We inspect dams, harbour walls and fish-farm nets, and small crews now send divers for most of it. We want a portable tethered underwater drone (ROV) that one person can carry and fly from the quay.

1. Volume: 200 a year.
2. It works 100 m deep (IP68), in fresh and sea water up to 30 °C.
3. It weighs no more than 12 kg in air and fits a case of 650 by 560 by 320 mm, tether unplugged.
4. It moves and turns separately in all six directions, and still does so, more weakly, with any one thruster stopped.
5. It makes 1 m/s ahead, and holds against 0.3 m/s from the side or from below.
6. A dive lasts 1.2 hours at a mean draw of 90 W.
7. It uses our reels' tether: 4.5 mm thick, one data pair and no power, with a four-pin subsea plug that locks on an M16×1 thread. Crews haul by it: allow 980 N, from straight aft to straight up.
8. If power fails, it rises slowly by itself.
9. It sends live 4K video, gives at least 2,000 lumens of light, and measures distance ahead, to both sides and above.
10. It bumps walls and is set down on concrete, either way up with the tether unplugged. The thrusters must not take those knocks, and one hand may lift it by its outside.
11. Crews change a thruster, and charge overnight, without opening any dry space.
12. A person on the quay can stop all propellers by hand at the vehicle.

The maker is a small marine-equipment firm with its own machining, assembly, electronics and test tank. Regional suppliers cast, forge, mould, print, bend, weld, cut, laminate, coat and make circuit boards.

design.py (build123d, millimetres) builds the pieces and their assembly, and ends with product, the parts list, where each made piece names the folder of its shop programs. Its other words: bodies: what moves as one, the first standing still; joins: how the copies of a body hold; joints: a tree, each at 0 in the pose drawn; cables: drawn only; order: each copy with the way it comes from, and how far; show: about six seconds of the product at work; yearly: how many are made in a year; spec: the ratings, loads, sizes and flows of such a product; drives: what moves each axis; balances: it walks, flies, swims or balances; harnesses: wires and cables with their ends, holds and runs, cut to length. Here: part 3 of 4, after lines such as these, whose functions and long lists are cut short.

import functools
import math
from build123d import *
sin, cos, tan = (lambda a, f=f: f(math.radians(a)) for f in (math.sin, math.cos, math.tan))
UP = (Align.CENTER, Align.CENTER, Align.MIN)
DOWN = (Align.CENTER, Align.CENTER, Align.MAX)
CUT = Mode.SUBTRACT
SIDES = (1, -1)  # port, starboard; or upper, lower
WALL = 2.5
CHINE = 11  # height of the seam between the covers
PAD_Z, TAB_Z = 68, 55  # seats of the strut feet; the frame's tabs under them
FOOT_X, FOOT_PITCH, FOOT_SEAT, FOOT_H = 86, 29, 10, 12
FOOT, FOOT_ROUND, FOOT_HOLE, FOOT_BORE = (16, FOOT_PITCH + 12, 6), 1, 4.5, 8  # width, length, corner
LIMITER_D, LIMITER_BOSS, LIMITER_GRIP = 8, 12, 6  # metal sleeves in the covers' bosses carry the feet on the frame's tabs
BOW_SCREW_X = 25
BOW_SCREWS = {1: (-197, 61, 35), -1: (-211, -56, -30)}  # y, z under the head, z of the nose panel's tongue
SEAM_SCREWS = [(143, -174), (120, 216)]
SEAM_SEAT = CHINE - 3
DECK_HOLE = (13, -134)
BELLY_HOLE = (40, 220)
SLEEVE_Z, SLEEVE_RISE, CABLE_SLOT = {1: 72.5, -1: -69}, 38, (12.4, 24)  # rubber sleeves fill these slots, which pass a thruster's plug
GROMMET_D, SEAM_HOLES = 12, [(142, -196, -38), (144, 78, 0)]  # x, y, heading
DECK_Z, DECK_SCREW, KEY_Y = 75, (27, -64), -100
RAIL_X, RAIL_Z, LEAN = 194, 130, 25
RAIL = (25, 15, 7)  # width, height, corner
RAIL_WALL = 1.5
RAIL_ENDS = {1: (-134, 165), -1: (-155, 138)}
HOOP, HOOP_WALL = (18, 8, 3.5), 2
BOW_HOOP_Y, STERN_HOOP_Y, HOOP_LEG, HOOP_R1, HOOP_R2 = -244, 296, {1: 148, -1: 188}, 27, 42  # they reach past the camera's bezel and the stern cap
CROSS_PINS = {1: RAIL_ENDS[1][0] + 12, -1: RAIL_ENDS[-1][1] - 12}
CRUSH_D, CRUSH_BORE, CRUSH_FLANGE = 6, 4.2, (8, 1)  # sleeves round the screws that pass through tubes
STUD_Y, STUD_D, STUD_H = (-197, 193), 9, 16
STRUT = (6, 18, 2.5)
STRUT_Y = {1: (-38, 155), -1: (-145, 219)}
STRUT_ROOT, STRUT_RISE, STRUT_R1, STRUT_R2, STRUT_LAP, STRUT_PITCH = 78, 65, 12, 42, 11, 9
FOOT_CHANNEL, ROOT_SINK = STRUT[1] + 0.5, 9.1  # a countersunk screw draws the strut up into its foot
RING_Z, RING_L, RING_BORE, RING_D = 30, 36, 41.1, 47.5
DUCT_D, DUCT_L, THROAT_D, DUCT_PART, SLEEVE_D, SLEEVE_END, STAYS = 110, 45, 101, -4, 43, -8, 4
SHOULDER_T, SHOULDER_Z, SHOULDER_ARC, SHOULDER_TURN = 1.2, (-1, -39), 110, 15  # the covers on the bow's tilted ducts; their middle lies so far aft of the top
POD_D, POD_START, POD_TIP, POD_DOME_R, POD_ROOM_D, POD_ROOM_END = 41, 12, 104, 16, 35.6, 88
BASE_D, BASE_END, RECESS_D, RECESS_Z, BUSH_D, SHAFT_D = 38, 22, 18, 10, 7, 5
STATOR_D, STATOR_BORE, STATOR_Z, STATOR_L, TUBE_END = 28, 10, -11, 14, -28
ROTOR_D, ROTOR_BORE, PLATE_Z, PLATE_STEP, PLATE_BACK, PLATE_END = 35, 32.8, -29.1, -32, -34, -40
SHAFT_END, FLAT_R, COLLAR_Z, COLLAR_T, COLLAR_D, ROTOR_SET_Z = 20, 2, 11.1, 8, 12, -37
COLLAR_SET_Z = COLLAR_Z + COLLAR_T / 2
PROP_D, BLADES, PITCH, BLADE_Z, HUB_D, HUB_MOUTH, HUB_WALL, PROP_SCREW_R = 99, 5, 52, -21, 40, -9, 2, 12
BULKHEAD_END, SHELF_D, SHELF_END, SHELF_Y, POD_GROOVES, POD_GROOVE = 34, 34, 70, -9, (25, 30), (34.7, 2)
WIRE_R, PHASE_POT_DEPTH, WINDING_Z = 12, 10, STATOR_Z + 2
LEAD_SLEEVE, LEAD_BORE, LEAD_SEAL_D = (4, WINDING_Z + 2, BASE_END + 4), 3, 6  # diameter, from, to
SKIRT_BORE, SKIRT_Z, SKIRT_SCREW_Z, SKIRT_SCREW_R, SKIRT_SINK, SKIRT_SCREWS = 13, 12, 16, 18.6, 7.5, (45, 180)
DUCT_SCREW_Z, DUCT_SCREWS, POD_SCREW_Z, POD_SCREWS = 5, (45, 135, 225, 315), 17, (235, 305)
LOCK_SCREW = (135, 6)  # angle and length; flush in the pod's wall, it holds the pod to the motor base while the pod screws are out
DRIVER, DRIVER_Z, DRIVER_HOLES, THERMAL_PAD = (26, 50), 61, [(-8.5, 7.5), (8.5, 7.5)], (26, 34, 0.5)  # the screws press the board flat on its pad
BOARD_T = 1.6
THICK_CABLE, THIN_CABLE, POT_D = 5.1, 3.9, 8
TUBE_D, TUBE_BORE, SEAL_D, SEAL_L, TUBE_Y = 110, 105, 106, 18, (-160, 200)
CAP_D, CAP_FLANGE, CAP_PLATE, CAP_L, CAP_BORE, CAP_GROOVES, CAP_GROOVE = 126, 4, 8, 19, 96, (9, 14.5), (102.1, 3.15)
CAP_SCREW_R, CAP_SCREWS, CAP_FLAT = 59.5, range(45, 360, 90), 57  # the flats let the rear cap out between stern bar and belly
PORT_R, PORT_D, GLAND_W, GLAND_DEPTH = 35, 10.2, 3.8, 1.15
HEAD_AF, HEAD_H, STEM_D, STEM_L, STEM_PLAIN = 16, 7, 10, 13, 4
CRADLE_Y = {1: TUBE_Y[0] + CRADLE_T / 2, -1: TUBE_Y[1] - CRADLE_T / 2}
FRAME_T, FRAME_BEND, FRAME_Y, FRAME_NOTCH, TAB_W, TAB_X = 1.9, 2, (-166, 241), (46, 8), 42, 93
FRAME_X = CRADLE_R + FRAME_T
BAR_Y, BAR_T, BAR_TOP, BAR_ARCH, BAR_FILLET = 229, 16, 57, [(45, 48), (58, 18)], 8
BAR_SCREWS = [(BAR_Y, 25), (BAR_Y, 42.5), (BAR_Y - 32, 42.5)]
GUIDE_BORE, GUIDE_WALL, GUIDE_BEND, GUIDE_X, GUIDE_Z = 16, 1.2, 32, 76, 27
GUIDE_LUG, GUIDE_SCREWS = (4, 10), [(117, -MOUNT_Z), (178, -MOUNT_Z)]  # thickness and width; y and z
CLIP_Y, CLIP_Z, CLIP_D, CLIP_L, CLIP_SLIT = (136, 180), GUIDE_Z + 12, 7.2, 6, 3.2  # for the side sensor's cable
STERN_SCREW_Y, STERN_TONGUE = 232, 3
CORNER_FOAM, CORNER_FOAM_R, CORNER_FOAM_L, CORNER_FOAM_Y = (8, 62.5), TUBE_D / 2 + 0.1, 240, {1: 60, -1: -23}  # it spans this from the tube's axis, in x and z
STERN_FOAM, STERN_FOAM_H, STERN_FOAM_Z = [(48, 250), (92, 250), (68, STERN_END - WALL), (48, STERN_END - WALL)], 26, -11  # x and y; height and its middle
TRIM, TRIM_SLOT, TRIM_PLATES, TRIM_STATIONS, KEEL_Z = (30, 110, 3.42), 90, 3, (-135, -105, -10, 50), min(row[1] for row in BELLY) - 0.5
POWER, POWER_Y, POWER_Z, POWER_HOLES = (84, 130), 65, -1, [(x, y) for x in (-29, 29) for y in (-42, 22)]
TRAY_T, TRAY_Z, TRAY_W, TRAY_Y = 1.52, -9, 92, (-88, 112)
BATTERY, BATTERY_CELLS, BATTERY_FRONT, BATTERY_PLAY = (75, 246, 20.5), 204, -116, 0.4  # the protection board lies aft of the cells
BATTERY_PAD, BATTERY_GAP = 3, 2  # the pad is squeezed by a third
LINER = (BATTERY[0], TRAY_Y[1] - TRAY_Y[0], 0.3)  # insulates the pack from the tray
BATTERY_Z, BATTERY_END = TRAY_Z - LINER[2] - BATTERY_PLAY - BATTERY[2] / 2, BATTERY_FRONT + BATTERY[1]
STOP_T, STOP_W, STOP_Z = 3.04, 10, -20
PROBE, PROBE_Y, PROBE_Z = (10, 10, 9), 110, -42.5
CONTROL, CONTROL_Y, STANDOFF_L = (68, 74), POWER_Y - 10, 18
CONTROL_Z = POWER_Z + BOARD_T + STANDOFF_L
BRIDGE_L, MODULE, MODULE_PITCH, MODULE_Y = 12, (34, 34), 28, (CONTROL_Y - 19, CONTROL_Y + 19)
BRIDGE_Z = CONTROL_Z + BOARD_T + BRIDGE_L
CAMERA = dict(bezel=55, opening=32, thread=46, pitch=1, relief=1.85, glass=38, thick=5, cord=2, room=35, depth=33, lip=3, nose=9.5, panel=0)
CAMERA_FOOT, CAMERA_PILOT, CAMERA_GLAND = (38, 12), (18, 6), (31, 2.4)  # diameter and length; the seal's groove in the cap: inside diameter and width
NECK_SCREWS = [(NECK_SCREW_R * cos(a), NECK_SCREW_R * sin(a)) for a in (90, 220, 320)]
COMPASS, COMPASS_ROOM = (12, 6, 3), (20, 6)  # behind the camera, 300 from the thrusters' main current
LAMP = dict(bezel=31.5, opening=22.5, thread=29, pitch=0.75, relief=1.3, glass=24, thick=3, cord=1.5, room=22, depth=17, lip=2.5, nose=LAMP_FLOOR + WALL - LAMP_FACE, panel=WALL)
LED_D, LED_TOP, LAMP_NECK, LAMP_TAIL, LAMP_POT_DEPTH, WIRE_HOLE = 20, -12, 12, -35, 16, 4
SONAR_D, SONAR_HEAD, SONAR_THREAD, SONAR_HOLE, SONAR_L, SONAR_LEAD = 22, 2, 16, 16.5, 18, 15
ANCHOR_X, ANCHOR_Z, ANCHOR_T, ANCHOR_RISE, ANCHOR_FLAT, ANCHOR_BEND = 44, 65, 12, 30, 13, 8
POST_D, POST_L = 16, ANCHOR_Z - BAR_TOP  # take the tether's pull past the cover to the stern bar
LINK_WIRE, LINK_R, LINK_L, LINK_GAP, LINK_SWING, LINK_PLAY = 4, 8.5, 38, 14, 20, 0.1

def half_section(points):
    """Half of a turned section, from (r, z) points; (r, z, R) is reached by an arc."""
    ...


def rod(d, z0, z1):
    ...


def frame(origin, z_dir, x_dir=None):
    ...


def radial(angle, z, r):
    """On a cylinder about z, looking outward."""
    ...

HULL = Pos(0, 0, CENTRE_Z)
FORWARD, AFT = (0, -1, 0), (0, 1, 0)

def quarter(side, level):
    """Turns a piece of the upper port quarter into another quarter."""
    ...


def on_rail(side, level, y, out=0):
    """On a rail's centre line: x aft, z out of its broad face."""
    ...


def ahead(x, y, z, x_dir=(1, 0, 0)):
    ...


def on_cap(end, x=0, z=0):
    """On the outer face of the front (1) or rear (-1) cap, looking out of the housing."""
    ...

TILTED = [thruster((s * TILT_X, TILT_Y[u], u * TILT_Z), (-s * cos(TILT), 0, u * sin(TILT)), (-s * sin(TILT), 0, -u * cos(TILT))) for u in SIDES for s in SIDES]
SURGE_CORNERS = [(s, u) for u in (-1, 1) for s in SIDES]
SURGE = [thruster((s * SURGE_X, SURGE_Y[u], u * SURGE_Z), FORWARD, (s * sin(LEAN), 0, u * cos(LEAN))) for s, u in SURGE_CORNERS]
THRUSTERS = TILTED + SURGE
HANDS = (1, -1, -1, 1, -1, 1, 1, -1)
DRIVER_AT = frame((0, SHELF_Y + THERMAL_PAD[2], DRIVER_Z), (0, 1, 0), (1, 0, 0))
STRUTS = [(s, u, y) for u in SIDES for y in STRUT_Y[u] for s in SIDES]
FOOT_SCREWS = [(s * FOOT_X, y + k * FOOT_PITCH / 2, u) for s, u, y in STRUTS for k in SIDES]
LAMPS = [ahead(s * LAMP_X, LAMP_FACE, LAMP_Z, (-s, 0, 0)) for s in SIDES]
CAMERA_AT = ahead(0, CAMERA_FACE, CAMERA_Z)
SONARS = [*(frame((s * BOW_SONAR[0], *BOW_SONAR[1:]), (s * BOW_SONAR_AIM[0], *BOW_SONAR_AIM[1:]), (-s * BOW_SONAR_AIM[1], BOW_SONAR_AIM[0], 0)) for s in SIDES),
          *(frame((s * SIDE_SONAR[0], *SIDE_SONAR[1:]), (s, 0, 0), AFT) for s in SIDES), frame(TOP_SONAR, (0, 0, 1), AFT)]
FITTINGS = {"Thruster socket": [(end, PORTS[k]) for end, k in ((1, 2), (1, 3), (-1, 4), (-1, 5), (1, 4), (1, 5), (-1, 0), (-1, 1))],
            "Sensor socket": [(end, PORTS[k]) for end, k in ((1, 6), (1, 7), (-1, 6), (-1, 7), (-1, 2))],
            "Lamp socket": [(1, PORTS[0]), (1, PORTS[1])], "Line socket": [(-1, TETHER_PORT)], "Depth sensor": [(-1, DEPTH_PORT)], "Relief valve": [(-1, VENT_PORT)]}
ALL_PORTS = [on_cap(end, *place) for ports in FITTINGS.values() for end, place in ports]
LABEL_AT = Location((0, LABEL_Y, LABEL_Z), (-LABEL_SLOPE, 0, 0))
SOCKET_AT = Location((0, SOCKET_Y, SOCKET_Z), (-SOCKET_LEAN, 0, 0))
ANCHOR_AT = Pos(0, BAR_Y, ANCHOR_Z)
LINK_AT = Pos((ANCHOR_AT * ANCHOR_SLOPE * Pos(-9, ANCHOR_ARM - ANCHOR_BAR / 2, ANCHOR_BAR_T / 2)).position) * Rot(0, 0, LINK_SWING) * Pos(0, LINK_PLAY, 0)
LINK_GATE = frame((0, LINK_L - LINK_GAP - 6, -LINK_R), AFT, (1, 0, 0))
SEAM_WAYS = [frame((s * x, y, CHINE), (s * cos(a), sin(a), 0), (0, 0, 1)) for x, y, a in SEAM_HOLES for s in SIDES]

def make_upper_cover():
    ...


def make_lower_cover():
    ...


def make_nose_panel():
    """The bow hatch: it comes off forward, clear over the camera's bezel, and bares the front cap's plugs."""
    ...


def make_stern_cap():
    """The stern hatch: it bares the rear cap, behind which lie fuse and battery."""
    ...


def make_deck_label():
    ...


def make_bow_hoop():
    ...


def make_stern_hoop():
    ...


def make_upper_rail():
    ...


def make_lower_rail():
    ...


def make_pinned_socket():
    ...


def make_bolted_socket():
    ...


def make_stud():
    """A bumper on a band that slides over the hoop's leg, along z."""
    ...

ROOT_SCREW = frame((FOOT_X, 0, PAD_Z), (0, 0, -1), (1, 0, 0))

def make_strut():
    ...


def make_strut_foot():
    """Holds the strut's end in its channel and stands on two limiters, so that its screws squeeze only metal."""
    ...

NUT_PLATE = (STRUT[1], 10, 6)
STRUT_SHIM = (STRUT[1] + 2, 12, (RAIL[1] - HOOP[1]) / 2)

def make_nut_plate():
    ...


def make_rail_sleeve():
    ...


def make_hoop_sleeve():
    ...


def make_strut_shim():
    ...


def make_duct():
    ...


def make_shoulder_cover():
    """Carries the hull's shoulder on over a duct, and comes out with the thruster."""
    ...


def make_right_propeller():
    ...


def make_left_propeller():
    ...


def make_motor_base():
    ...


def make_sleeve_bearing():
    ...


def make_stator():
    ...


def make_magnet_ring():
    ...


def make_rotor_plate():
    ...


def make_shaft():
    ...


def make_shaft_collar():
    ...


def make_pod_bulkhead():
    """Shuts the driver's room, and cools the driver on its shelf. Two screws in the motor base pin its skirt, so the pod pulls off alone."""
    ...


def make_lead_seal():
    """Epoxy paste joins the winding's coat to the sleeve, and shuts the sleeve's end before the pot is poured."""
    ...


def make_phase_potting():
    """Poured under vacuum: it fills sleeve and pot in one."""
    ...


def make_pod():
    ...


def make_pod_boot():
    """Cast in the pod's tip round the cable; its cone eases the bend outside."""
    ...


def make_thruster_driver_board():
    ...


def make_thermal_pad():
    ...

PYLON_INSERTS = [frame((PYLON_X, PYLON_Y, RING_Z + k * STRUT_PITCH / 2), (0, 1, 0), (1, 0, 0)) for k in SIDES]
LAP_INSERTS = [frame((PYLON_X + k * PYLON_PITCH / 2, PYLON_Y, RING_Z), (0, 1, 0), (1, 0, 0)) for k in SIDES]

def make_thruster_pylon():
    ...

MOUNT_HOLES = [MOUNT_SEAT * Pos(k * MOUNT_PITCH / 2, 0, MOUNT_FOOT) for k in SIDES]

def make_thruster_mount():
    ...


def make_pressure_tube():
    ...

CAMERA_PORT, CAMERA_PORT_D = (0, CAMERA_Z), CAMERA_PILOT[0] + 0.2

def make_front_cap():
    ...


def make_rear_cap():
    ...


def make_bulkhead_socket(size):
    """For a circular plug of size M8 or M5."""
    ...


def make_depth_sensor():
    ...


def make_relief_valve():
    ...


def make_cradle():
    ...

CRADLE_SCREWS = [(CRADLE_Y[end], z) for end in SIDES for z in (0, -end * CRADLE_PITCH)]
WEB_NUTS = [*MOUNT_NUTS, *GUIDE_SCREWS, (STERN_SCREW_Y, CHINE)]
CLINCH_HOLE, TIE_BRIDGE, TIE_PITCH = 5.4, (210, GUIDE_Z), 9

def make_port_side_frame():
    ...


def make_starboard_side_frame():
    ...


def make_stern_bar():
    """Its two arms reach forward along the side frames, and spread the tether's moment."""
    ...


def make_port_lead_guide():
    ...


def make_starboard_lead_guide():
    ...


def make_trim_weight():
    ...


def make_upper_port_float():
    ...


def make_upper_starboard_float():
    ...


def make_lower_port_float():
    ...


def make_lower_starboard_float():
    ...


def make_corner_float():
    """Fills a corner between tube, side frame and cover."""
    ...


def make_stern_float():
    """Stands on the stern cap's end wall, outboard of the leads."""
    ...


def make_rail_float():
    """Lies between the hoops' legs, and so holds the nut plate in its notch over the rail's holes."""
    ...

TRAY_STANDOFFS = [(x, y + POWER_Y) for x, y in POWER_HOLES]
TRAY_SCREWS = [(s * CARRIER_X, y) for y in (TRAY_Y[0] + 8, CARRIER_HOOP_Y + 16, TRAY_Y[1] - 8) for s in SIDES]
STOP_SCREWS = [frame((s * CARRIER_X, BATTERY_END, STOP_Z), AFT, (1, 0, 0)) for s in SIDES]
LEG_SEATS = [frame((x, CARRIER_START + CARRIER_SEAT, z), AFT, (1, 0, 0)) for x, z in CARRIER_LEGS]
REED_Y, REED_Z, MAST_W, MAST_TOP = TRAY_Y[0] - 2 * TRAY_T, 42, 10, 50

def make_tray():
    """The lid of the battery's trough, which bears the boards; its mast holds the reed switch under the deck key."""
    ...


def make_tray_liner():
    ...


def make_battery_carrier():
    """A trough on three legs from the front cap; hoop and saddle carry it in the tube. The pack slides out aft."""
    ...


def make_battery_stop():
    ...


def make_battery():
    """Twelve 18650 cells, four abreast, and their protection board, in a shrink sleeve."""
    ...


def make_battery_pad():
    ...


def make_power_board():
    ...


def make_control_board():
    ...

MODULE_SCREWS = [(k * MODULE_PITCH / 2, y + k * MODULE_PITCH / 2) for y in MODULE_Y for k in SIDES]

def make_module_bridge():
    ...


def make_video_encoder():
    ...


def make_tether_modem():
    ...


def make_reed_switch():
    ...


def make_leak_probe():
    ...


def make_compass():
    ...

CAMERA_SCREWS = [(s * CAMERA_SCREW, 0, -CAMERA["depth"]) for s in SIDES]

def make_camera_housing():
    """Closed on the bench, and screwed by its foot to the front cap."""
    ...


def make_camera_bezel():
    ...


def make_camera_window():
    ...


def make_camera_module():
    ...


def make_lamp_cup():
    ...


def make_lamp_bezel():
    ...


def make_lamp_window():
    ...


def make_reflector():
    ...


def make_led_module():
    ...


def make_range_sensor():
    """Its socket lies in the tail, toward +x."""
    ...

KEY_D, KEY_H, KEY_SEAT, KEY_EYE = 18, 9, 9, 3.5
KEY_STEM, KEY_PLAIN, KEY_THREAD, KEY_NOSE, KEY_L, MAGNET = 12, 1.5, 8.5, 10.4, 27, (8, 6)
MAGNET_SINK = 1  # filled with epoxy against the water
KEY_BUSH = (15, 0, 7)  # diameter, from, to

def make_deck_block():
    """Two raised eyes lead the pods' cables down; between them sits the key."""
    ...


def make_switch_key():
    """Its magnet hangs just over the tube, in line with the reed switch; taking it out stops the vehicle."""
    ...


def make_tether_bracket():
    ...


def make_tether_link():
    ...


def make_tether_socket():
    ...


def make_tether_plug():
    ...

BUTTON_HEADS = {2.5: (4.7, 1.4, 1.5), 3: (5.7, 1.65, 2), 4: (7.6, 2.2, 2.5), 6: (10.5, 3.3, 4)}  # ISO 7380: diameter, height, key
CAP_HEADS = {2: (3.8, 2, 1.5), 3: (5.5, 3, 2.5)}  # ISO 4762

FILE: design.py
SUNK_HEADS = {3: (6.72, 1.86, 2), 4: (8.96, 2.48, 2.5)}  # ISO 10642


def make_button_screw(d, length):
    across, high, key = BUTTON_HEADS[d]
    with BuildPart() as screw:
        revolve(half_section([(0, high), (0.3 * across, high), (across / 2, 0.15 * high, 0.5 * across), (across / 2, 0), (d / 2, 0), (d / 2, -length), (0, -length)]), Axis.Z)
        with BuildSketch(Plane.XY.offset(high)):
            RegularPolygon(key / 2, 6, major_radius=False)
        extrude(amount=-0.6 * high, mode=CUT)
    return screw.part


def make_cap_screw(d, length):
    across, high, key = CAP_HEADS[d]
    with BuildPart() as screw:
        Cylinder(across / 2, high, align=UP)
        Cylinder(d / 2, length, align=DOWN)
        with BuildSketch(Plane.XY.offset(high)):
            RegularPolygon(key / 2, 6, major_radius=False)
        extrude(amount=-0.55 * high, mode=CUT)
    return screw.part


def make_countersunk_screw(d, length):
    across, high, key = SUNK_HEADS[d]
    with BuildPart() as screw:
        revolve(half_section([(0, 0), (across / 2, 0), (d / 2, -high), (d / 2, -length), (0, -length)]), Axis.Z)
        with BuildSketch():
            RegularPolygon(key / 2, 6, major_radius=False)
        extrude(amount=-0.4 * d, mode=CUT)
    return screw.part


def make_set_screw(length):
    with BuildPart() as screw:
        Cylinder(1.5, length, align=DOWN)
        with BuildSketch():
            RegularPolygon(0.75, 6, major_radius=False)
        extrude(amount=-1.5, mode=CUT)
    return screw.part


def make_tapping_screw():
    with BuildPart() as screw:
        revolve(half_section([(0, 2.4), (1.8, 2.4), (2.75, 1.4), (2.75, 0), (1.45, 0), (1.45, -7.2), (0.3, -9.5), (0, -9.5)]), Axis.Z)
        with Locations(Pos(0, 0, 2.4), Location((0, 0, 2.4), 90)):
            Box(3, 0.6, 2.4, mode=CUT)
    return screw.part


def make_nut(d, across, high):
    with BuildPart() as nut:
        with BuildSketch():
            RegularPolygon(across / 2, 6, major_radius=False)
            Circle(d / 2, mode=CUT)
        extrude(amount=high)
    return nut.part


def make_board_spacer(length):
    """Hexagon standoff: M3 stud below z = 0, tapped above."""
    with BuildPart() as spacer:
        with BuildSketch():
            RegularPolygon(2.75, 6, major_radius=False)
        extrude(amount=length)
        Cylinder(1.5, 6, align=DOWN)
        add(rod(3, length - 7, length), mode=CUT)
    return spacer.part


def make_bush(bore, *steps):
    """Insert, clinch nut, standoff, pin, magnet or plug of resin: (diameter, from, to) for each step."""
    with BuildPart() as bush:
        add([rod(*step) for step in steps])
        if bore:
            Hole(bore / 2)
    return bush.part


def make_o_ring(bore, cord):
    with BuildPart() as ring:
        Torus((bore + cord) / 2, cord / 2)
    return ring.part


# ================================================================ places of the small parts
FLIP = Rot(180, 0, 0)
ALONG = Rot(0, 90, 90)  # lays a sleeve's z along a rail
CORNERS = [(s, u) for u in SIDES for s in SIDES]


def within(places, *inner):
    """Each inner place in each of the outer ones."""
    return [place * spot for place in places for spot in inner]


def lifted(places, *heights):
    return within(places, *(Pos(0, 0, z) for z in heights))


def on_frame(spots, out=0):
    """On the outer faces of both side frames."""
    return [frame((s * (FRAME_X + out), y, z), (s, 0, 0), AFT) for s in SIDES for y, z in spots]


def upright(x, y, z, level=1):
    return frame((x, y, z), (0, 0, level), (1, 0, 0))


PYLONS = [place * (Pos(0, 0, 2 * RING_Z) * Rot(0, 180, 0) if s * u < 0 else Pos()) for place, (s, u) in zip(SURGE, SURGE_CORNERS)]
STRUT_PLACES = [Pos(0, y) * quarter(s, u) for s, u, y in STRUTS]
LIMITERS = [upright(x, y, u * PAD_Z, u) for x, y, u in FOOT_SCREWS]
TWIN = [Pos(k * STRUT_PITCH / 2, 0) for k in SIDES]
RAIL_SLEEVES = lifted(within(PYLONS, *PYLON_INSERTS), STRUT[0] + RAIL[1])
HOOP_SLEEVES = within([on_rail(s, -1, STRUT_Y[-1][1], HOOP[1] / 2) for s in SIDES], *TWIN)
WINDOW_SEALS = [CAMERA_AT * Pos(0, 0, -0.67 * CAMERA["cord"]), *lifted(LAMPS, -0.67 * LAMP["cord"])]
TRIM_SEATS = [upright(0, y, KEEL_Z, -1) for y in TRIM_STATIONS]
KEY_AT = Pos(0, KEY_Y, DECK_Z + KEY_SEAT)
PLACES = {
    "Upper cover": [Pos()], "Lower cover": [Pos()], "Nose panel": [Pos()], "Stern cap": [Pos()], "Deck label": [LABEL_AT],
    "Bow screw": [upright(s * BOW_SCREW_X, *BOW_SCREWS[u][:2], u) for s, u in CORNERS],
    "Insert M3": [*(upright(s * BOW_SCREW_X, *BOW_SCREWS[u][::2], u) for s, u in CORNERS), *(upright(s * DECK_SCREW[0], DECK_SCREW[1], DECK_Z) for s in SIDES),
                  *STOP_SCREWS, *within(PYLONS, *LAP_INSERTS)],
    "Seam screw": [upright(s * x, y, SEAM_SEAT, -1) for x, y in SEAM_SCREWS for s in SIDES],
    # guards
    "Bow hoop": [Pos(0, BOW_HOOP_Y) * quarter(s, s) for s in SIDES],
    "Stern hoop": [Pos(0, STERN_HOOP_Y) * quarter(s, -s) for s in SIDES],
    "Upper rail": [on_rail(s, 1, 0) for s in SIDES], "Lower rail": [on_rail(s, -1, 0) for s in SIDES],
    "Pinned socket": [on_rail(s, u, RAIL_ENDS[u][u < 0]) * Rot(0, 0, 90 - 90 * u) * ALONG for s, u in CORNERS],
    "Bolted socket": [on_rail(s, -u, RAIL_ENDS[-u][u < 0]) * Rot(0, 0, 90 - 90 * u) * ALONG for s, u in CORNERS],
    "Cross pin": [on_rail(s, u, CROSS_PINS[u], -7) for s, u in CORNERS],
    "Stud": [frame((s * RAIL_X, y, RAIL_Z), (0, -s, 0), (s * cos(LEAN), 0, -sin(LEAN))) for y in STUD_Y for s in SIDES],
    "Strut": STRUT_PLACES, "Strut foot": within(STRUT_PLACES, Pos(FOOT_X, 0, PAD_Z)),
    "Root screw": lifted(within(STRUT_PLACES, ROOT_SCREW), (SUNK_HEADS[4][0] - ROOT_SINK) / 2),
    "Compression limiter": LIMITERS, "Foot screw": lifted(LIMITERS, FOOT_SEAT),
    "Nut plate": [*(on_rail(s, 1, STRUT_Y[1][0], RAIL_WALL + (NUT_PLATE[2] - RAIL[1]) / 2) for s in SIDES),
                  *(on_rail(s, -1, STRUT_Y[-1][1], -STRUT[0] - (NUT_PLATE[2] + RAIL[1]) / 2) for s in SIDES)],
    "Strut shim": [on_rail(s, -1, STRUT_Y[-1][1], -(HOOP[1] + STRUT_SHIM[2]) / 2) for s in SIDES],
    "Rail screw": within([on_rail(s, 1, STRUT_Y[1][0], -RAIL[1] / 2 - STRUT[0]) * FLIP for s in SIDES], *TWIN),
    "Hoop sleeve": HOOP_SLEEVES, "Hoop screw": lifted(HOOP_SLEEVES, CRUSH_FLANGE[1]),
    "Rail sleeve": RAIL_SLEEVES, "Pylon screw": lifted(RAIL_SLEEVES, CRUSH_FLANGE[1]),
    "Lap screw": lifted(within(PYLONS, *LAP_INSERTS), STRUT[0] - 0.04),
    "Insert M4": within(PYLONS, *PYLON_INSERTS) + TRIM_SEATS,
    "Rail float": [on_rail(s, 1, 0) for s in SIDES],
    # thrusters
    **dict.fromkeys(("Duct", "Motor base", "Stator", "Magnet ring", "Rotor plate", "Shaft", "Pod bulkhead", "Pod", "Pod boot"), THRUSTERS),
    "Shoulder cover": [place * Rot(0, 0, 270 - SHOULDER_ARC / 2 + s * SHOULDER_TURN) for place, s in zip(TILTED, SIDES)],
    "Right propeller": [place for place, hand in zip(THRUSTERS, HANDS) if hand > 0],
    "Left propeller": [place for place, hand in zip(THRUSTERS, HANDS) if hand < 0],
    "Sleeve bearing": within(THRUSTERS, Pos(0, 0, RECESS_Z), Pos(0, 0, TUBE_END) * FLIP),
    "Shaft collar": lifted(THRUSTERS, COLLAR_Z),
    "Set screw": within(THRUSTERS, *(radial(0, z, FLAT_R + 4) for z in (ROTOR_SET_Z, COLLAR_SET_Z))),
    "Propeller screw": within(THRUSTERS, *(Pos(0, k * PROP_SCREW_R, PLATE_BACK - HUB_WALL) * FLIP for k in SIDES)),
    "Duct screw": within(THRUSTERS, *(radial(a, DUCT_SCREW_Z, SLEEVE_D / 2 - 0.07) for a in DUCT_SCREWS)),
    "Pod screw": [*within(TILTED, *(radial(a, POD_SCREW_Z, RING_D / 2) for a in POD_SCREWS)), *within(SURGE, *(radial(a, POD_SCREW_Z, RING_D / 2 - 0.1) for a in POD_SCREWS))],
    "Pod O-ring": lifted(THRUSTERS, *POD_GROOVES),
    "Pod lock screw": within(THRUSTERS, radial(LOCK_SCREW[0], POD_SCREW_Z, POD_D / 2 - 0.2)),
    "Bulkhead screw": within(THRUSTERS, *(radial(a, SKIRT_SCREW_Z, SKIRT_SCREW_R) for a in SKIRT_SCREWS)),
    **dict.fromkeys(("Lead sleeve", "Lead seal", "Phase potting"), within(THRUSTERS, Pos(0, WIRE_R))),
    "Thermal pad": within(THRUSTERS, DRIVER_AT * Pos(0, 0, -THERMAL_PAD[2])),
    "Thruster driver board": within(THRUSTERS, DRIVER_AT),
    "Driver screw": within(THRUSTERS, *(DRIVER_AT * Pos(*hole, BOARD_T) for hole in DRIVER_HOLES)),
    "Thruster mount": TILTED, "Thruster pylon": PYLONS, "Mount screw": within(TILTED, *MOUNT_HOLES),
    # pressure housing and frame
    "Pressure tube": [ahead(0, sum(TUBE_Y) / 2, 0)], "Front cap": [on_cap(1)], "Rear cap": [on_cap(-1)],
    "Cap O-ring": lifted([on_cap(1), on_cap(-1)], *(-z for z in CAP_GROOVES)),
    "Cap screw": within([on_cap(1), on_cap(-1)], *(Rot(0, 0, a) * Pos(CAP_SCREW_R, 0) for a in CAP_SCREWS)),
    **{name: [on_cap(end, *place) for end, place in ports] for name, ports in FITTINGS.items()},
    "Port O-ring": lifted(ALL_PORTS, -GLAND_DEPTH / 2), "Port nut": within(ALL_PORTS[:-1], Pos(0, 0, -CAP_PLATE) * FLIP),
    "Cradle": [ahead(0, CRADLE_Y[end], 0) for end in SIDES],
    "Port side frame": [Pos()], "Starboard side frame": [Pos()], "Stern bar": [ahead(0, BAR_Y, 0)],
    "Tab nut": [upright(x, y, u * (TAB_Z - FRAME_T), -u) for s in SIDES for x, y, u in FOOT_SCREWS if x * s > 0],
    "Web nut": within(on_frame(WEB_NUTS, -FRAME_T), FLIP),

    "Frame screw": on_frame(CRADLE_SCREWS), "Bar screw": on_frame(BAR_SCREWS),
    "Port lead guide": [Pos()], "Starboard lead guide": [Pos()], "Guide screw": on_frame(GUIDE_SCREWS, GUIDE_LUG[0]),
    "Stern screw": on_frame([(STERN_SCREW_Y, CHINE)], STERN_TONGUE + 0.1),
    "Trim weight": [upright(0, sum(TRIM_STATIONS[:2]) / 2, KEEL_Z - k * TRIM[2], -1) for k in range(TRIM_PLATES)], "Trim screw": lifted(TRIM_SEATS[:2], TRIM_PLATES * TRIM[2]),
    **dict.fromkeys(("Upper port float", "Upper starboard float", "Lower port float", "Lower starboard float"), [Pos()]),
    "Corner float": [frame((0, CORNER_FOAM_Y[u], 0), AFT, (u, 0, -s)) for s, u in CORNERS],
    "Stern float": [Pos(0, 0, STERN_FOAM_Z) * quarter(s, s) for s in SIDES],
    # electronics
    "Battery carrier": [Pos()], "Leg screw": LEG_SEATS, "Battery pad": [ahead(0, BATTERY_FRONT - BATTERY_GAP + BATTERY_PAD, BATTERY_Z)],
    "Battery": [Pos(0, BATTERY_FRONT, BATTERY_Z)], "Battery stop": [ahead(0, BATTERY_END + STOP_T, STOP_Z)], "Stop screw": lifted(STOP_SCREWS, STOP_T),
    "Tray": [Pos()], "Tray liner": [Pos(0, sum(TRAY_Y) / 2, TRAY_Z - LINER[2])],
    "Tray screw": [Pos(x, y, TRAY_Z + TRAY_T) for x, y in TRAY_SCREWS], "Tray standoff": [Pos(x, y, TRAY_Z) for x, y in TRAY_STANDOFFS],
    "Power board": [Pos(0, POWER_Y, POWER_Z)], "Long spacer": [Pos(x, y, POWER_Z + BOARD_T) for x, y in TRAY_STANDOFFS],
    "Control board": [Pos(0, CONTROL_Y, CONTROL_Z)], "Short spacer": [Pos(x, y, CONTROL_Z + BOARD_T) for x, y in TRAY_STANDOFFS],
    "Module bridge": [Pos(0, 0, BRIDGE_Z)], "Bridge screw": [Pos(x, y, BRIDGE_Z + TRAY_T) for x, y in TRAY_STANDOFFS],
    "Video encoder": [Pos(0, MODULE_Y[0], BRIDGE_Z + TRAY_T)], "Tether modem": [Pos(0, MODULE_Y[1], BRIDGE_Z + TRAY_T)],
    "Module screw": [upright(x, y, BRIDGE_Z, -1) for x, y in MODULE_SCREWS],
    "Reed switch": [ahead(0, REED_Y, REED_Z, (0, 0, -1))], "Leak probe": [upright(0, PROBE_Y, PROBE_Z, -1)],
    # camera, lamps, sensors
    **dict.fromkeys(("Camera housing", "Camera bezel", "Camera window"), [CAMERA_AT]),
    "Camera module": lifted([CAMERA_AT], -CAMERA["depth"]), "Camera screw": lifted(within([CAMERA_AT], *map(Pos, CAMERA_SCREWS)), BOARD_T),
    "Compass": [CAMERA_AT * Pos(0, -4.7, -CAMERA["depth"] - COMPASS_ROOM[1])],
    "Window O-ring": WINDOW_SEALS[:1], "Lamp O-ring": WINDOW_SEALS[1:],
    "Camera O-ring": lifted([on_cap(1, *CAMERA_PORT)], -GLAND_DEPTH / 2), "Neck screw": [on_cap(1, *CAMERA_PORT) * Pos(x, y, -CAP_PLATE) * FLIP for x, y in NECK_SCREWS],
    **dict.fromkeys(("Lamp cup", "Lamp bezel", "Lamp window", "Reflector", "LED module", "Lamp potting"), LAMPS),
    "Range sensor": SONARS, "Sensor nut": within(SONARS, Pos(0, 0, -WALL) * FLIP),
    # deck and tether
    "Deck block": [Pos(0, 0, DECK_Z)], "Deck screw": [Pos(s * DECK_SCREW[0], DECK_SCREW[1], DECK_Z + 4) for s in SIDES],
    "Key insert": [Pos(0, KEY_Y, DECK_Z)], "Switch key": [KEY_AT], "Key magnet": lifted([KEY_AT], MAGNET_SINK - KEY_L),
    "Bracket post": [ANCHOR_AT * Pos(s * ANCHOR_X, 0, -POST_L) for s in SIDES],
    "Tether bracket": [ANCHOR_AT], "Bracket screw": [ANCHOR_AT * Pos(s * ANCHOR_X, 0, ANCHOR_T) for s in SIDES], "Tether link": [LINK_AT], "Link gate": [LINK_AT * LINK_GATE],
    "Tether socket": [SOCKET_AT], "Tether plug": [SOCKET_AT], "Socket nut": [SOCKET_AT * Pos(0, 0, -WALL) * FLIP],
    "Grommet": SEAM_WAYS,
    "Cable sleeve": [frame((s * x, y, SLEEVE_Z[u]), (0, u * cos(SLEEVE_RISE), u * sin(SLEEVE_RISE))) for u, (x, y) in zip(SIDES, (DECK_HOLE, BELLY_HOLE)) for s in SIDES],
}


def copies(name, piece):
    return [HULL * place * piece for place in PLACES[name]]


if __name__ == "__main__":
    assembly = Compound(children=[
        *copies("Upper cover", make_upper_cover()),  # Upper cover
        *copies("Lower cover", make_lower_cover()),  # Lower cover
        *copies("Nose panel", make_nose_panel()),  # Nose panel
        *copies("Stern cap", make_stern_cap()),  # Stern cap
        *copies("Deck label", make_deck_label()),  # Deck label
        *copies("Bow screw", make_button_screw(3, 30)),  # Bow screw
        *copies("Insert M3", make_bush(3, (4, -4, 0))),  # Insert M3
        *copies("Seam screw", make_tapping_screw()),  # Seam screw
        *copies("Bow hoop", make_bow_hoop()),  # Bow hoop
        *copies("Stern hoop", make_stern_hoop()),  # Stern hoop
        *copies("Upper rail", make_upper_rail()),  # Upper rail
        *copies("Lower rail", make_lower_rail()),  # Lower rail
        *copies("Pinned socket", make_pinned_socket()),  # Pinned socket
        *copies("Bolted socket", make_bolted_socket()),  # Bolted socket
        *copies("Cross pin", make_bush(1.8, (3, 0, 14))),  # Cross pin
        *copies("Stud", make_stud()),  # Stud
        *copies("Strut", make_strut()),  # Strut
        *copies("Strut foot", make_strut_foot()),  # Strut foot
        *copies("Root screw", make_countersunk_screw(4, 12)),  # Root screw
        *copies("Compression limiter", make_bush(FOOT_HOLE, (LIMITER_D, TAB_Z - PAD_Z, 0))),  # Compression limiter
        *copies("Foot screw", make_button_screw(4, 30)),  # Foot screw
        *copies("Nut plate", make_nut_plate()),  # Nut plate
        *copies("Rail sleeve", make_rail_sleeve()),  # Rail sleeve
        *copies("Hoop sleeve", make_hoop_sleeve()),  # Hoop sleeve
        *copies("Rail float", make_rail_float()),  # Rail float
        *copies("Strut shim", make_strut_shim()),  # Strut shim
        *copies("Rail screw", make_button_screw(4, 16)),  # Rail screw
        *copies("Hoop screw", make_button_screw(4, 25)),  # Hoop screw
        *copies("Pylon screw", make_button_screw(4, 30)),  # Pylon screw
        *copies("Lap screw", make_countersunk_screw(3, 10)),  # Lap screw
        *copies("Insert M4", make_bush(4, (5, -6, 0))),  # Insert M4
        *copies("Duct", make_duct()),  # Duct
        *copies("Shoulder cover", make_shoulder_cover()),  # Shoulder cover
        *copies("Motor base", make_motor_base()),  # Motor base
        *copies("Stator", make_stator()),  # Stator
        *copies("Magnet ring", make_magnet_ring()),  # Magnet ring
        *copies("Rotor plate", make_rotor_plate()),  # Rotor plate
        *copies("Shaft", make_shaft()),  # Shaft
        *copies("Pod bulkhead", make_pod_bulkhead()),  # Pod bulkhead
        *copies("Pod", make_pod()),  # Pod
        *copies("Right propeller", make_right_propeller()),  # Right propeller
        *copies("Left propeller", make_left_propeller()),  # Left propeller
        *copies("Sleeve bearing", make_sleeve_bearing()),  # Sleeve bearing
        *copies("Shaft collar", make_shaft_collar()),  # Shaft collar
        *copies("Set screw", make_set_screw(4)),  # Set screw
        *copies("Pod lock screw", make_set_screw(LOCK_SCREW[1])),  # Pod lock screw
        *copies("Propeller screw", make_button_screw(3, 6)),  # Propeller screw
        *copies("Duct screw", make_button_screw(3, 8)),  # Duct screw
        *copies("Pod screw", make_button_screw(4, 12)),  # Pod screw
        *copies("Pod O-ring", make_o_ring(34.5, 1.5)),  # Pod O-ring
        *copies("Bulkhead screw", make_countersunk_screw(3, 12)),  # Bulkhead screw
        *copies("Lead sleeve", make_bush(LEAD_BORE, LEAD_SLEEVE)),  # Lead sleeve
        *copies("Lead seal", make_lead_seal()),  # Lead seal
        *copies("Phase potting", make_phase_potting()),  # Phase potting
        *copies("Pod boot", make_pod_boot()),  # Pod boot
        *copies("Thermal pad", make_thermal_pad()),  # Thermal pad
        *copies("Thruster driver board", make_thruster_driver_board()),  # Thruster driver board
        *copies("Driver screw", make_button_screw(2.5, 6)),  # Driver screw
        *copies("Thruster mount", make_thruster_mount()),  # Thruster mount
        *copies("Thruster pylon", make_thruster_pylon()),  # Thruster pylon
        *copies("Mount screw", make_button_screw(4, 8)),  # Mount screw
        *copies("Pressure tube", make_pressure_tube()),  # Pressure tube
        *copies("Front cap", make_front_cap()),  # Front cap
        *copies("Rear cap", make_rear_cap()),  # Rear cap
        *copies("Cap O-ring", make_o_ring(102, 2.5)),  # Cap O-ring
        *copies("Cap screw", make_cap_screw(3, 12)),  # Cap screw
        *copies("Thruster socket", make_bulkhead_socket(8)),  # Thruster socket
        *copies("Line socket", make_bulkhead_socket(8)),  # Line socket
        *copies("Sensor socket", make_bulkhead_socket(5)),  # Sensor socket
        *copies("Lamp socket", make_bulkhead_socket(5)),  # Lamp socket
        *copies("Relief valve", make_relief_valve()),  # Relief valve
        *copies("Depth sensor", make_depth_sensor()),  # Depth sensor
        *copies("Port O-ring", make_o_ring(10, 1.5)),  # Port O-ring
        *copies("Port nut", make_nut(STEM_D, 14, 3)),  # Port nut
        *copies("Cradle", make_cradle()),  # Cradle
        *copies("Port side frame", make_port_side_frame()),  # Port side frame
        *copies("Starboard side frame", make_starboard_side_frame()),  # Starboard side frame
        *copies("Stern bar", make_stern_bar()),  # Stern bar
        *copies("Tab nut", make_bush(4, (CLINCH_HOLE, -0.9, 0), (7.9, 0, 2))),  # Tab nut
        *copies("Web nut", make_bush(4, (CLINCH_HOLE, -0.9, 0), (7.9, 0, 2))),  # Web nut
        *copies("Frame screw", make_button_screw(4, 10)),  # Frame screw
        *copies("Bar screw", make_button_screw(6, 10)),  # Bar screw
        *copies("Port lead guide", make_port_lead_guide()),  # Port lead guide
        *copies("Starboard lead guide", make_starboard_lead_guide()),  # Starboard lead guide
        *copies("Guide screw", make_button_screw(4, 8)),  # Guide screw
        *copies("Stern screw", make_button_screw(4, 8)),  # Stern screw
        *copies("Trim weight", make_trim_weight()),  # Trim weight
        *copies("Trim screw", make_button_screw(4, 16)),  # Trim screw
        *copies("Upper port float", make_upper_port_float()),  # Upper port float
        *copies("Upper starboard float", make_upper_starboard_float()),  # Upper starboard float
        *copies("Lower port float", make_lower_port_float()),  # Lower port float
        *copies("Lower starboard float", make_lower_starboard_float()),  # Lower starboard float
        *copies("Corner float", make_corner_float()),  # Corner float
        *copies("Stern float", make_stern_float()),  # Stern float
        *copies("Tray", make_tray()),  # Tray
        *copies("Tray liner", make_tray_liner()),  # Tray liner
        *copies("Tray screw", make_tapping_screw()),  # Tray screw
        *copies("Tray standoff", make_bush(3, (4.2, 0, 8))),  # Tray standoff
        *copies("Battery", make_battery()),  # Battery
        *copies("Battery pad", make_battery_pad()),  # Battery pad
        *copies("Battery carrier", make_battery_carrier()),  # Battery carrier
        *copies("Leg screw", make_cap_screw(3, 40)),  # Leg screw
        *copies("Battery stop", make_battery_stop()),  # Battery stop
        *copies("Stop screw", make_button_screw(3, 8)),  # Stop screw
        *copies("Power board", make_power_board()),  # Power board
        *copies("Long spacer", make_board_spacer(STANDOFF_L)),  # Long spacer
        *copies("Control board", make_control_board()),  # Control board
        *copies("Short spacer", make_board_spacer(BRIDGE_L)),  # Short spacer
        *copies("Module bridge", make_module_bridge()),  # Module bridge
        *copies("Bridge screw", make_button_screw(3, 6)),  # Bridge screw
        *copies("Video encoder", make_video_encoder()),  # Video encoder
        *copies("Tether modem", make_tether_modem()),  # Tether modem
        *copies("Module screw", make_cap_screw(2, 5)),  # Module screw
        *copies("Reed switch", make_reed_switch()),  # Reed switch
        *copies("Leak probe", make_leak_probe()),  # Leak probe
        *copies("Camera housing", make_camera_housing()),  # Camera housing
        *copies("Camera bezel", make_camera_bezel()),  # Camera bezel
        *copies("Camera window", make_camera_window()),  # Camera window
        *copies("Camera module", make_camera_module()),  # Camera module
        *copies("Camera screw", make_button_screw(3, 6)),  # Camera screw
        *copies("Compass", make_compass()),  # Compass
        *copies("Window O-ring", make_o_ring(38, 2)),  # Window O-ring
        *copies("Lamp O-ring", make_o_ring(24, 1.5)),  # Lamp O-ring
        *copies("Camera O-ring", make_o_ring(CAMERA_GLAND[0], 1.5)),  # Camera O-ring
        *copies("Neck screw", make_cap_screw(3, 14)),  # Neck screw
        *copies("Lamp cup", make_lamp_cup()),  # Lamp cup
        *copies("Lamp bezel", make_lamp_bezel()),  # Lamp bezel
        *copies("Lamp window", make_lamp_window()),  # Lamp window
        *copies("Reflector", make_reflector()),  # Reflector
        *copies("LED module", make_led_module()),  # LED module
        *copies("Range sensor", make_range_sensor()),  # Range sensor
        *copies("Sensor nut", make_nut(SONAR_THREAD, 19, 2.5)),  # Sensor nut
        *copies("Deck block", make_deck_block()),  # Deck block
        *copies("Deck screw", make_button_screw(3, 8)),  # Deck screw
        *copies("Key insert", make_bush(KEY_STEM, KEY_BUSH)),  # Key insert
        *copies("Switch key", make_switch_key()),  # Switch key
        *copies("Key magnet", make_bush(0, (MAGNET[0], 0, MAGNET[1]))),  # Key magnet
        *copies("Bracket post", make_bush(6.4, (POST_D, 0, POST_L))),  # Bracket post
        *copies("Tether bracket", make_tether_bracket()),  # Tether bracket
        *copies("Bracket screw", make_button_screw(6, 30)),  # Bracket screw
        *copies("Tether link", make_tether_link()),  # Tether link
        *copies("Link gate", make_nut(LINK_WIRE, 7, LINK_GAP + 6)),  # Link gate
        *copies("Tether socket", make_tether_socket()),  # Tether socket
        *copies("Tether plug", make_tether_plug()),  # Tether plug
        *copies("Socket nut", make_nut(12, 17, 4)),  # Socket nut
        *copies("Lamp potting", make_bush(0, (POT_D, LAMP_TAIL, LAMP_TAIL + LAMP_POT_DEPTH), (WIRE_HOLE, LAMP_TAIL, -LAMP["depth"]))),  # Lamp potting
        *copies("Cable sleeve", make_bush(THICK_CABLE, (GROMMET_D, -6, 6))),  # Cable sleeve
        *copies("Grommet", make_bush(THICK_CABLE, (GROMMET_D, -6, 2), (GROMMET_D + 3, 0.5, 2), (GROMMET_D + 3, -9, -6))),  # Grommet
    ])


# ================================================================ order of assembly
def point(place, *local):
    return [round(v, 2) for v in (HULL * place * Pos(*local)).position]


def way(place, *local):
    return [round(v, 5) for v in (place * Pos(*local)).position - place.position]


def names(piece, *numbers):
    return [f"{piece}-{n}" for n in numbers or range(1, len(PLACES[piece]) + 1)]


def put(piece, *numbers, along=(0, 0, 1), travel=30):
    """A step for each copy, which comes from that direction of its own."""
    return [{"put": [name], "from": way(PLACES[piece][int(name.rpartition("-")[2]) - 1], *along), "travel": travel} for name in names(piece, *numbers)]


def sideways(steps, move):
    """The same steps for pieces that first come across, into a gap."""
    return [{"put": step["put"], "path": [[step["travel"] * v for v in step["from"]], move]} for step in steps]


def stretched(piece, *numbers):
    return [{"put": [name], "in_place": "opened"} for name in names(piece, *numbers)]


def poured(piece, n):
    return [{"put": names(piece, n), "in_place": "poured"}]


def aside(name, first, steps, origin, travel):
    """A sub-assembly, and the step that brings it."""
    return [{"group": name, "steps": [{"put": [first]}, *steps]}, {"put": ["@" + name], "from": list(origin), "travel": travel}]


def nth(n, each):
    """The numbers of the copies that belong to the n-th unit."""
    return range(each * (n - 1) + 1, each * n + 1)


BEHIND = (0, 0, -1)
PROPELLERS = [(f"{'Right' if hand > 0 else 'Left'} propeller", HANDS[:n + 1].count(hand)) for n, hand in enumerate(HANDS)]


def thruster_steps(n, origin, travel):
    """Built, wired and tested under pressure on the bench; it goes into its ring plug first."""
    place = THRUSTERS[n - 1]
    rotor = [*put("Magnet ring", n), *put("Shaft", n), *put("Set screw", 2 * n - 1)]
    driver = [*stretched("Pod O-ring", *nth(n, 2)), *put("Thermal pad", n), *put("Thruster driver board", n), *put("Driver screw", *nth(n, 2))]
    steps = [*put("Stator", n, along=BEHIND), *put("Lead sleeve", n, travel=35), *poured("Lead seal", n),
             *put("Sleeve bearing", *nth(n, 2)), *put("Duct", n, along=BEHIND, travel=50), *put("Duct screw", *nth(n, 4)),
             *aside(f"rotor {n}", f"Rotor plate-{n}", rotor, way(place, *BEHIND), 70), *put("Shaft collar", n), *put("Set screw", 2 * n),
             *put(*PROPELLERS[n - 1], along=BEHIND, travel=45), *put("Propeller screw", *nth(n, 2)),
             *aside(f"driver {n}", f"Pod bulkhead-{n}", driver, way(place, 0, 0, 1), 20), *put("Bulkhead screw", *nth(n, 2)), *poured("Phase potting", n),
             *aside(f"pod {n}", f"Pod-{n}", poured("Pod boot", n), way(place, 0, 0, 1), 80), *put("Pod lock screw", n)]
    fixing = put("Pod screw", *nth(n, 2), travel=15)
    return [*aside(f"thruster {n}", f"Motor base-{n}", steps, origin, travel), *(sideways(fixing, [0, -90, 0]) if place in SURGE[2:] else fixing)]


def strut_steps(n):
    foot = [*put("Strut foot", n, travel=15), *put("Root screw", n)]
    return [*aside(f"strut {n}", f"Strut-{n}", foot, way(STRUT_PLACES[n - 1], 0, 0, 1), 30), *put("Foot screw", *nth(n, 2), travel=35)]


def surge_steps(n):
    inserts = [*put("Insert M4", *nth(n, 2)), *put("Insert M3", *nth(n + 4, 2))]
    return [*aside(f"pylon {n}", f"Thruster pylon-{n}", inserts, FORWARD, 30), *put("Lap screw", *nth(n, 2)), *thruster_steps(n + 4, AFT, 100)]


def guard_steps(n):
    """n: 1 port, 2 starboard. Each rail is bonded to its sockets on the bench; the hoops are only pinned and screwed."""
    slide = lambda name, origin, travel=130: {"put": [name], "from": list(origin), "travel": travel}
    core = aside(f"rail core {n}", f"Rail float-{n}", put("Nut plate", n, along=BEHIND), AFT, 290)
    upper = [slide(f"Pinned socket-{n}", FORWARD), *core, slide(f"Bolted socket-{n + 2}", AFT)]
    lower = [slide(f"Bolted socket-{n}", FORWARD), slide(f"Pinned socket-{n + 2}", AFT)]
    steps = [slide(f"Stud-{n}", AFT), *aside(f"upper rail {n}", f"Upper rail-{n}", upper, AFT, 90), *aside(f"lower rail {n}", f"Lower rail-{n}", lower, AFT, 90),
             *aside(f"stern hoop {n}", f"Stern hoop-{n}", [slide(f"Stud-{n + 2}", FORWARD)], AFT, 90), *put("Cross pin", n, n + 2),
             *put("Rail sleeve", *nth(n, 2), *nth(n + 2, 2)), *put("Hoop sleeve", *nth(n, 2)), *put("Strut shim", n, along=BEHIND)]
    return [*aside(f"guard {n}", f"Bow hoop-{n}", steps, (SIDES[n - 1], 0, 0), 80), *put("Pylon screw", *nth(n + 2, 2), *nth(n, 2), travel=35),
            *put("Rail screw", *nth(n, 2), travel=20), *put("Nut plate", n + 2, along=BEHIND), *put("Hoop screw", *nth(n, 2))]


def lamp_steps(n):
    inside = [*put("LED module", n), *poured("Lamp potting", n), *put("Reflector", n), *put("Lamp window", n), *put("Lamp O-ring", n)]
    return [*aside(f"lamp {n}", f"Lamp cup-{n}", inside, AFT, 30), *put("Lamp bezel", n)]


def port_steps(end):
    """Seals, fittings and nuts of one cap; the valve has no nut."""
    fitted = [(piece, k, at) for piece, ports in FITTINGS.items() for k, (at, _) in enumerate(ports, 1)]
    return [step for n, (piece, k, at) in enumerate(fitted[:-1], 1) if at == end for step in (*put("Port O-ring", n), *put(piece, k), *put("Port nut", n))]


def frame_steps(n, name):
    fittings = [*put("Tab nut", *nth(n, 8), travel=10), *put("Web nut", *nth(n, len(WEB_NUTS)))]
    return aside(name.lower(), name + "-1", fittings, (SIDES[n - 1], 0, 0), 40)


CAMERA_STEPS = [*put("Compass", travel=45), *put("Camera module", travel=40), *put("Camera screw", travel=45), *put("Camera window"), *put("Window O-ring"), *put("Camera bezel")]
BRIDGE_STEPS = [*put("Video encoder"), *put("Tether modem"), *put("Module screw")]
CARRIER_STEPS = [*put("Insert M3", 7, 8), *put("Battery pad", along=(0, 1, -0.2)),
                 {"group": "tray", "steps": [{"put": ["Tray-1"]}, *put("Tray standoff", along=BEHIND), *put("Tray liner", along=BEHIND), *put("Reed switch")]},
                 {"put": ["@tray"], "path": [[0, 0, 16], [0, -150, 0], [0, 0, 40]]}, *put("Tray screw")]
BOARD_STEPS = [*put("Power board"), *put("Long spacer"), *put("Control board"), *put("Short spacer"),
               *aside("bridge", "Module bridge-1", BRIDGE_STEPS, (0, 0, 1), 30), *put("Bridge screw")]
DECK_STEPS = [*put("Insert M3", 5, 6), *put("Compression limiter", *nth(1, 8)), *put("Deck label"), *put("Range sensor", 5), *put("Sensor nut", 5)]
NOSE_STEPS = [*put("Insert M3", 1, 2, 3, 4), *put("Range sensor", 1, 2), *put("Sensor nut", 1, 2), *lamp_steps(1), *lamp_steps(2)]
LINK_STEPS = [{"put": ["Tether link-1", "Link gate-1"]},
              {"put": ["Tether bracket-1"], "path": [way(LINK_AT, 0, 2, 1), way(LINK_AT, 0, LINK_L - LINK_GAP / 2 - 5 + LINK_PLAY, 0), [0, 0, -20]],
               "aside": {"Link gate-1": way(LINK_AT, 0, -LINK_GAP - 3, 0)}}]
ORDER = [
    {"put": ["Front cap-1"]}, *stretched("Cap O-ring", 1, 2), *port_steps(1),
    *put("Camera O-ring"), *aside("camera", "Camera housing-1", CAMERA_STEPS, FORWARD, 30), *put("Neck screw"),
    *aside("carrier", "Battery carrier-1", CARRIER_STEPS, AFT, 30), *put("Leg screw", travel=45), *put("Leak probe"), *BOARD_STEPS,
    *aside("tube", "Pressure tube-1", [*put("Cradle", 1), *put("Cradle", 2, along=BEHIND)], AFT, 310), *put("Cap screw", *nth(1, len(CAP_SCREWS))),
    *put("Battery", along=AFT, travel=320), *put("Battery stop", along=BEHIND, travel=75), *put("Stop screw", travel=80),
    *aside("rear cap", "Rear cap-1", [*stretched("Cap O-ring", 3, 4), *port_steps(-1)], AFT, 30), *put("Cap screw", *nth(2, len(CAP_SCREWS))),
    *put("Port O-ring", len(ALL_PORTS)), *put("Relief valve"), *put("Corner float", along=(0, -1, 0)),
    *frame_steps(1, "Port side frame"), *frame_steps(2, "Starboard side frame"), *put("Frame screw"),
    *put("Stern bar", along=(0, 1, 0), travel=50), *put("Bar screw"),
    *put("Thruster mount", along=(0, -1, -1)), *put("Mount screw", travel=15),
    *put("Port lead guide", along=(1, 0, 0)), *put("Starboard lead guide", along=(-1, 0, 0)), *put("Guide screw", travel=15),
    *(step for level in ("Upper", "Lower") for side, s in (("port", 1), ("starboard", -1)) for step in put(f"{level} {side} float", along=(s, 0, 0), travel=40)),
    *aside("belly", "Lower cover-1", [*put("Insert M4", *nth(3, 4)), *put("Compression limiter", *nth(2, 8))], BEHIND, 90),
    *(step for n in (3, 4) for step in aside(f"side sensor {n}", f"Range sensor-{n}", put("Sensor nut", n), (0, 0, 1), 70)),
    *aside("deck", "Upper cover-1", DECK_STEPS, (0, 0, 1), 70),
    *put("Seam screw", travel=70), *aside("deck block", "Deck block-1", put("Key insert", along=BEHIND), (0, 0, 1), 30), *put("Deck screw"),
    *(step for n in (1, 2, 3, 4) for step in thruster_steps(n, way(TILTED[n - 1], *BEHIND), 160)), *put("Cable sleeve", travel=10),
    *put("Shoulder cover", along=(cos(SHOULDER_ARC / 2), sin(SHOULDER_ARC / 2), 0)),
    *(step for n in range(1, len(STRUTS) + 1) for step in strut_steps(n)),
    *(step for n in (1, 2, 3, 4) for step in surge_steps(n)), *put("Grommet", travel=12),
    *aside("nose", "Nose panel-1", NOSE_STEPS, FORWARD, 60), *put("Bow screw", travel=35),
    *aside("stern", "Stern cap-1", [*put("Stern float", along=(0, -1, 0), travel=50), *put("Tether socket"), *put("Socket nut")], AFT, 30), *put("Stern screw", travel=70),
    *guard_steps(1), *guard_steps(2),
    *aside("key", "Switch key-1", put("Key magnet", along=BEHIND), (0, 0, 1), 50),
    *put("Bracket post"), {"group": "bracket", "steps": LINK_STEPS}, {"put": ["@bracket"], "from": [0, 0, 1], "travel": 30}, *put("Bracket screw", travel=35), *put("Tether plug"),
    *put("Trim weight"), *put("Trim screw"),
]

# ================================================================ wiring
# Rails: battery 22.2 V, 30 A fuse; thruster rail 22.2 V, held to 24 A by the controller, a 7 A fuse for each thruster;
#   lamp rail 22.2 V, switched in its plus, a 0.75 A fuse for each lamp;
#   keyed rail 22.2 V 2.5 A for the converter, which never leaves the housing; 5 V 3 A from the converter; 3.3 V 0.6 A on the control board.
# Motors: each has its driver in its pod (harness "phases"), fed and commanded from J1 to J8 of the power board ("thruster").
#   One draws 2.8 A at its rated torque (all eight 22.4 A) and 5.6 A at 3000 rpm; its driver holds the peak of a reversal to 7 A,
#   so only a short circuit opens its fuse. No brakes or encoders: the drivers read the back-EMF.
# No cable enters the pressure housing: each lead plugs into a sealed socket in a cap, whose pigtail goes to its board.
# Range sensors (J1 to J5), depth sensor (J6) and compass (J9) go to the control board; leak probe (J15) and lamps (J11, J12) to the power board.
# Camera, encoder and modem lie in a chain to the tether. The charger plugs in in its place, and uses the socket's second pair;
#   the pack's own board balances the cells and ends the charge.
# Stop: taking the deck key out opens the reed switch (J10), which drops the keyed rail and with it the thruster and lamp rails.
# Firmware, charger, reel and the pilot's console are left out
def spot(x, y, z, side=1):
    return point(Pos(), side * x, y, z)


def spots(side, *points):
    return [spot(*p, side) for p in points]


def header(board, ref, **more):
    return {"board": board, "ref": ref, **more}


def unit_end(unit, by, place, at, out, **more):
    return {"on": unit, "by": by, "at": point(place, *at), "out": way(place, *out), **more}


def jacket_end(place, z, toward):
    return {"by": "strip", "at": point(place, 0, 0, z), "along": way(place, 0, 0, toward)}


def grip(piece, n, z=0):
    place = PLACES[piece][n - 1]
    return {"by": f"{piece}-{n}", "at": point(place, 0, 0, z), "along": way(place, 0, 0, 1), "after": f"{piece}-{n}"}


def tie(piece, x, y, z):
    return {"tie": piece, "at": spot(x, y, z), "along": list(AFT)}


def tape(piece, x, y, z):
    return {"by": "tape", "on": piece, "at": spot(x, y, z), "along": list(AFT)}


def strands(cores, first, second, size):
    """Pin for pin; a core is net, colour and amps."""
    return [[net, f"{first}.{pin}", f"{second}.{pin}", f"{size} {colour}", amps] for pin, (net, colour, amps) in enumerate(cores, 1)]


def cable(cores, first, second, kind, d):
    return {"kind": kind, "d": d, "from": first, "to": second, "cores": [[net, str(pin), str(pin), colour, amps] for pin, (net, colour, amps) in enumerate(cores, 1)]}


def jumper(name, first, second, cores, size, *run, after="Bridge screw-4"):
    return {"name": name, "after": after, "ends": {"a": first, "b": second}, "runs": [["a", *run, "b"]], "wires": strands(cores, "a", "b", size)}


def route(side, stops):
    """Lengths, holds and points, which are given for the port side."""
    return [spot(*stop, side) if isinstance(stop, tuple) else stop for stop in stops]


def used(stops, **holds):
    return {name: hold for name, hold in holds.items() if name in stops}


def coil(place, length, radius, sweep):
    """A service loop behind the rear cap: the cap comes out past the stern, and lies aside while the boards are plugged."""
    start, steps = math.degrees(math.atan2(place.position.Z, place.position.X)), abs(sweep) // 45
    turns = [(start + sweep * k / steps, COIL_Y[0] + (COIL_Y[1] - COIL_Y[0]) * k / steps) for k in range(1, steps + 1)]
    return [length, *(spot(radius * cos(a), y, radius * sin(a)) for a, y in turns)]


def pigtail(piece, n, plug, cores, size):
    """The wires that a fitting in a cap comes with; their plug goes on when they have passed port and nut."""
    place, side = PLACES[piece][n - 1], SIDES[1 - n % 2]
    if place.position.Y > 0:
        stops, holds, after = coil(place, *COILS[f"{piece}-{n}"]), {}, "Stop screw-2"
    else:
        (x, y), stops = BOW_PIGTAILS[piece, (n - 1) // 2]
        stops, holds, after = route(side, stops), {"tray": tape("Tray-1", side * x, y, TRAY_Z + TRAY_T + 2)}, "Bridge screw-4"
    ends = unit_end(f"{piece}-{n}", "lead", place, (0, 0, -STEM_L), BEHIND, pitch=1.6), {**plug, "fitted_in_place": True, "keyed": "numbered sleeves"}
    return {**jumper(f"{piece} {n}", *ends, cores, size, after=after), "holds": holds, "runs": [{"via": ["a", *stops, "b"], "cover": "twisted"}]}


def wet_plug(piece, n, by, after, **more):
    return unit_end(f"{piece}-{n}", by, PLACES[piece][n - 1], (0, 0, HEAD_H), (0, 0, 1), after=after, keyed="numbered sleeves", **more)


def handed(side, piece):
    return f"{'Port' if side > 0 else 'Starboard'} {piece}-1"


def stern_tie(side, after):
    """Outside a side frame, through its holes; it is reached from the stern hatch."""
    return {**tie(handed(side, "side frame"), side * (FRAME_X + THICK_CABLE / 2 + 0.2), *TIE_BRIDGE), "after": after}


def guide_clips(side):
    return {name: {"by": handed(side, "lead guide"), "at": spot(GUIDE_X, y, CLIP_Z, side), "along": list(AFT)} for name, y in zip(("fore", "aft"), CLIP_Y)}


THRUSTER_WIRE, SIGNAL_WIRE = "0.5 mm2 flex", "0.14 mm2"
PHASES = [("PHASE_A", "blue", 3.6), ("PHASE_B", "green", 3.6), ("PHASE_C", "red", 3.6)]
RANGE_CORES = [("+5V_OUT", "red", 0.04), ("RS485_A", "yellow", 0.02), ("RS485_B", "white", 0.02), ("GND", "black", 0.04)]
TETHER_CORES = [("LINE_A", "blue", 0.05), ("LINE_B", "white", 0.05), ("GND", "black", 2), ("CHARGE", "red", 2)]
LINK_NETS = "+5V GND PWM8 PWM7 PWM6 PWM5 PWM4 PWM3 PWM2 LEAK ARM PWM1 LAMP CURRENT VOLTS".split()
I2C_CORES = [("GND", "black", 0.01), ("+3V3", "red", 0.01), ("SDA", "blue", 0.01), ("SCL", "yellow", 0.01)]
# inside the housing. Aft: length, radius and sweep of each loop. Forward, for each pair: where it is taped to the tray, and its way
COIL_Y = (182, 152)
COILS = {"Thruster socket-3": (285, 39, 350), "Thruster socket-4": (250, 39, 295), "Thruster socket-7": (250, 39, 280), "Thruster socket-8": (290, 39, 350),
         "Sensor socket-3": (270, 46, -200), "Sensor socket-4": (270, 46, -180), "Sensor socket-5": (290, 32, -315),
         "Line socket-1": (290, 32, -315), "Depth sensor-1": (270, 46, 200)}

BOW_PIGTAILS = {("Thruster socket", 0): ((27, -60), [96, "tray", 54]),
                ("Thruster socket", 2): ((12, -60), [99, (26, -128, -2), (16, -100, 2), "tray", 54]),
                ("Sensor socket", 0): ((21, -78), [92, (14, -137, -22), (15, -129, -6), (18, -112, -5), "tray", 102]),
                ("Lamp socket", 0): ((35, -56), [110, (24, -110, 22), "tray", 54])}
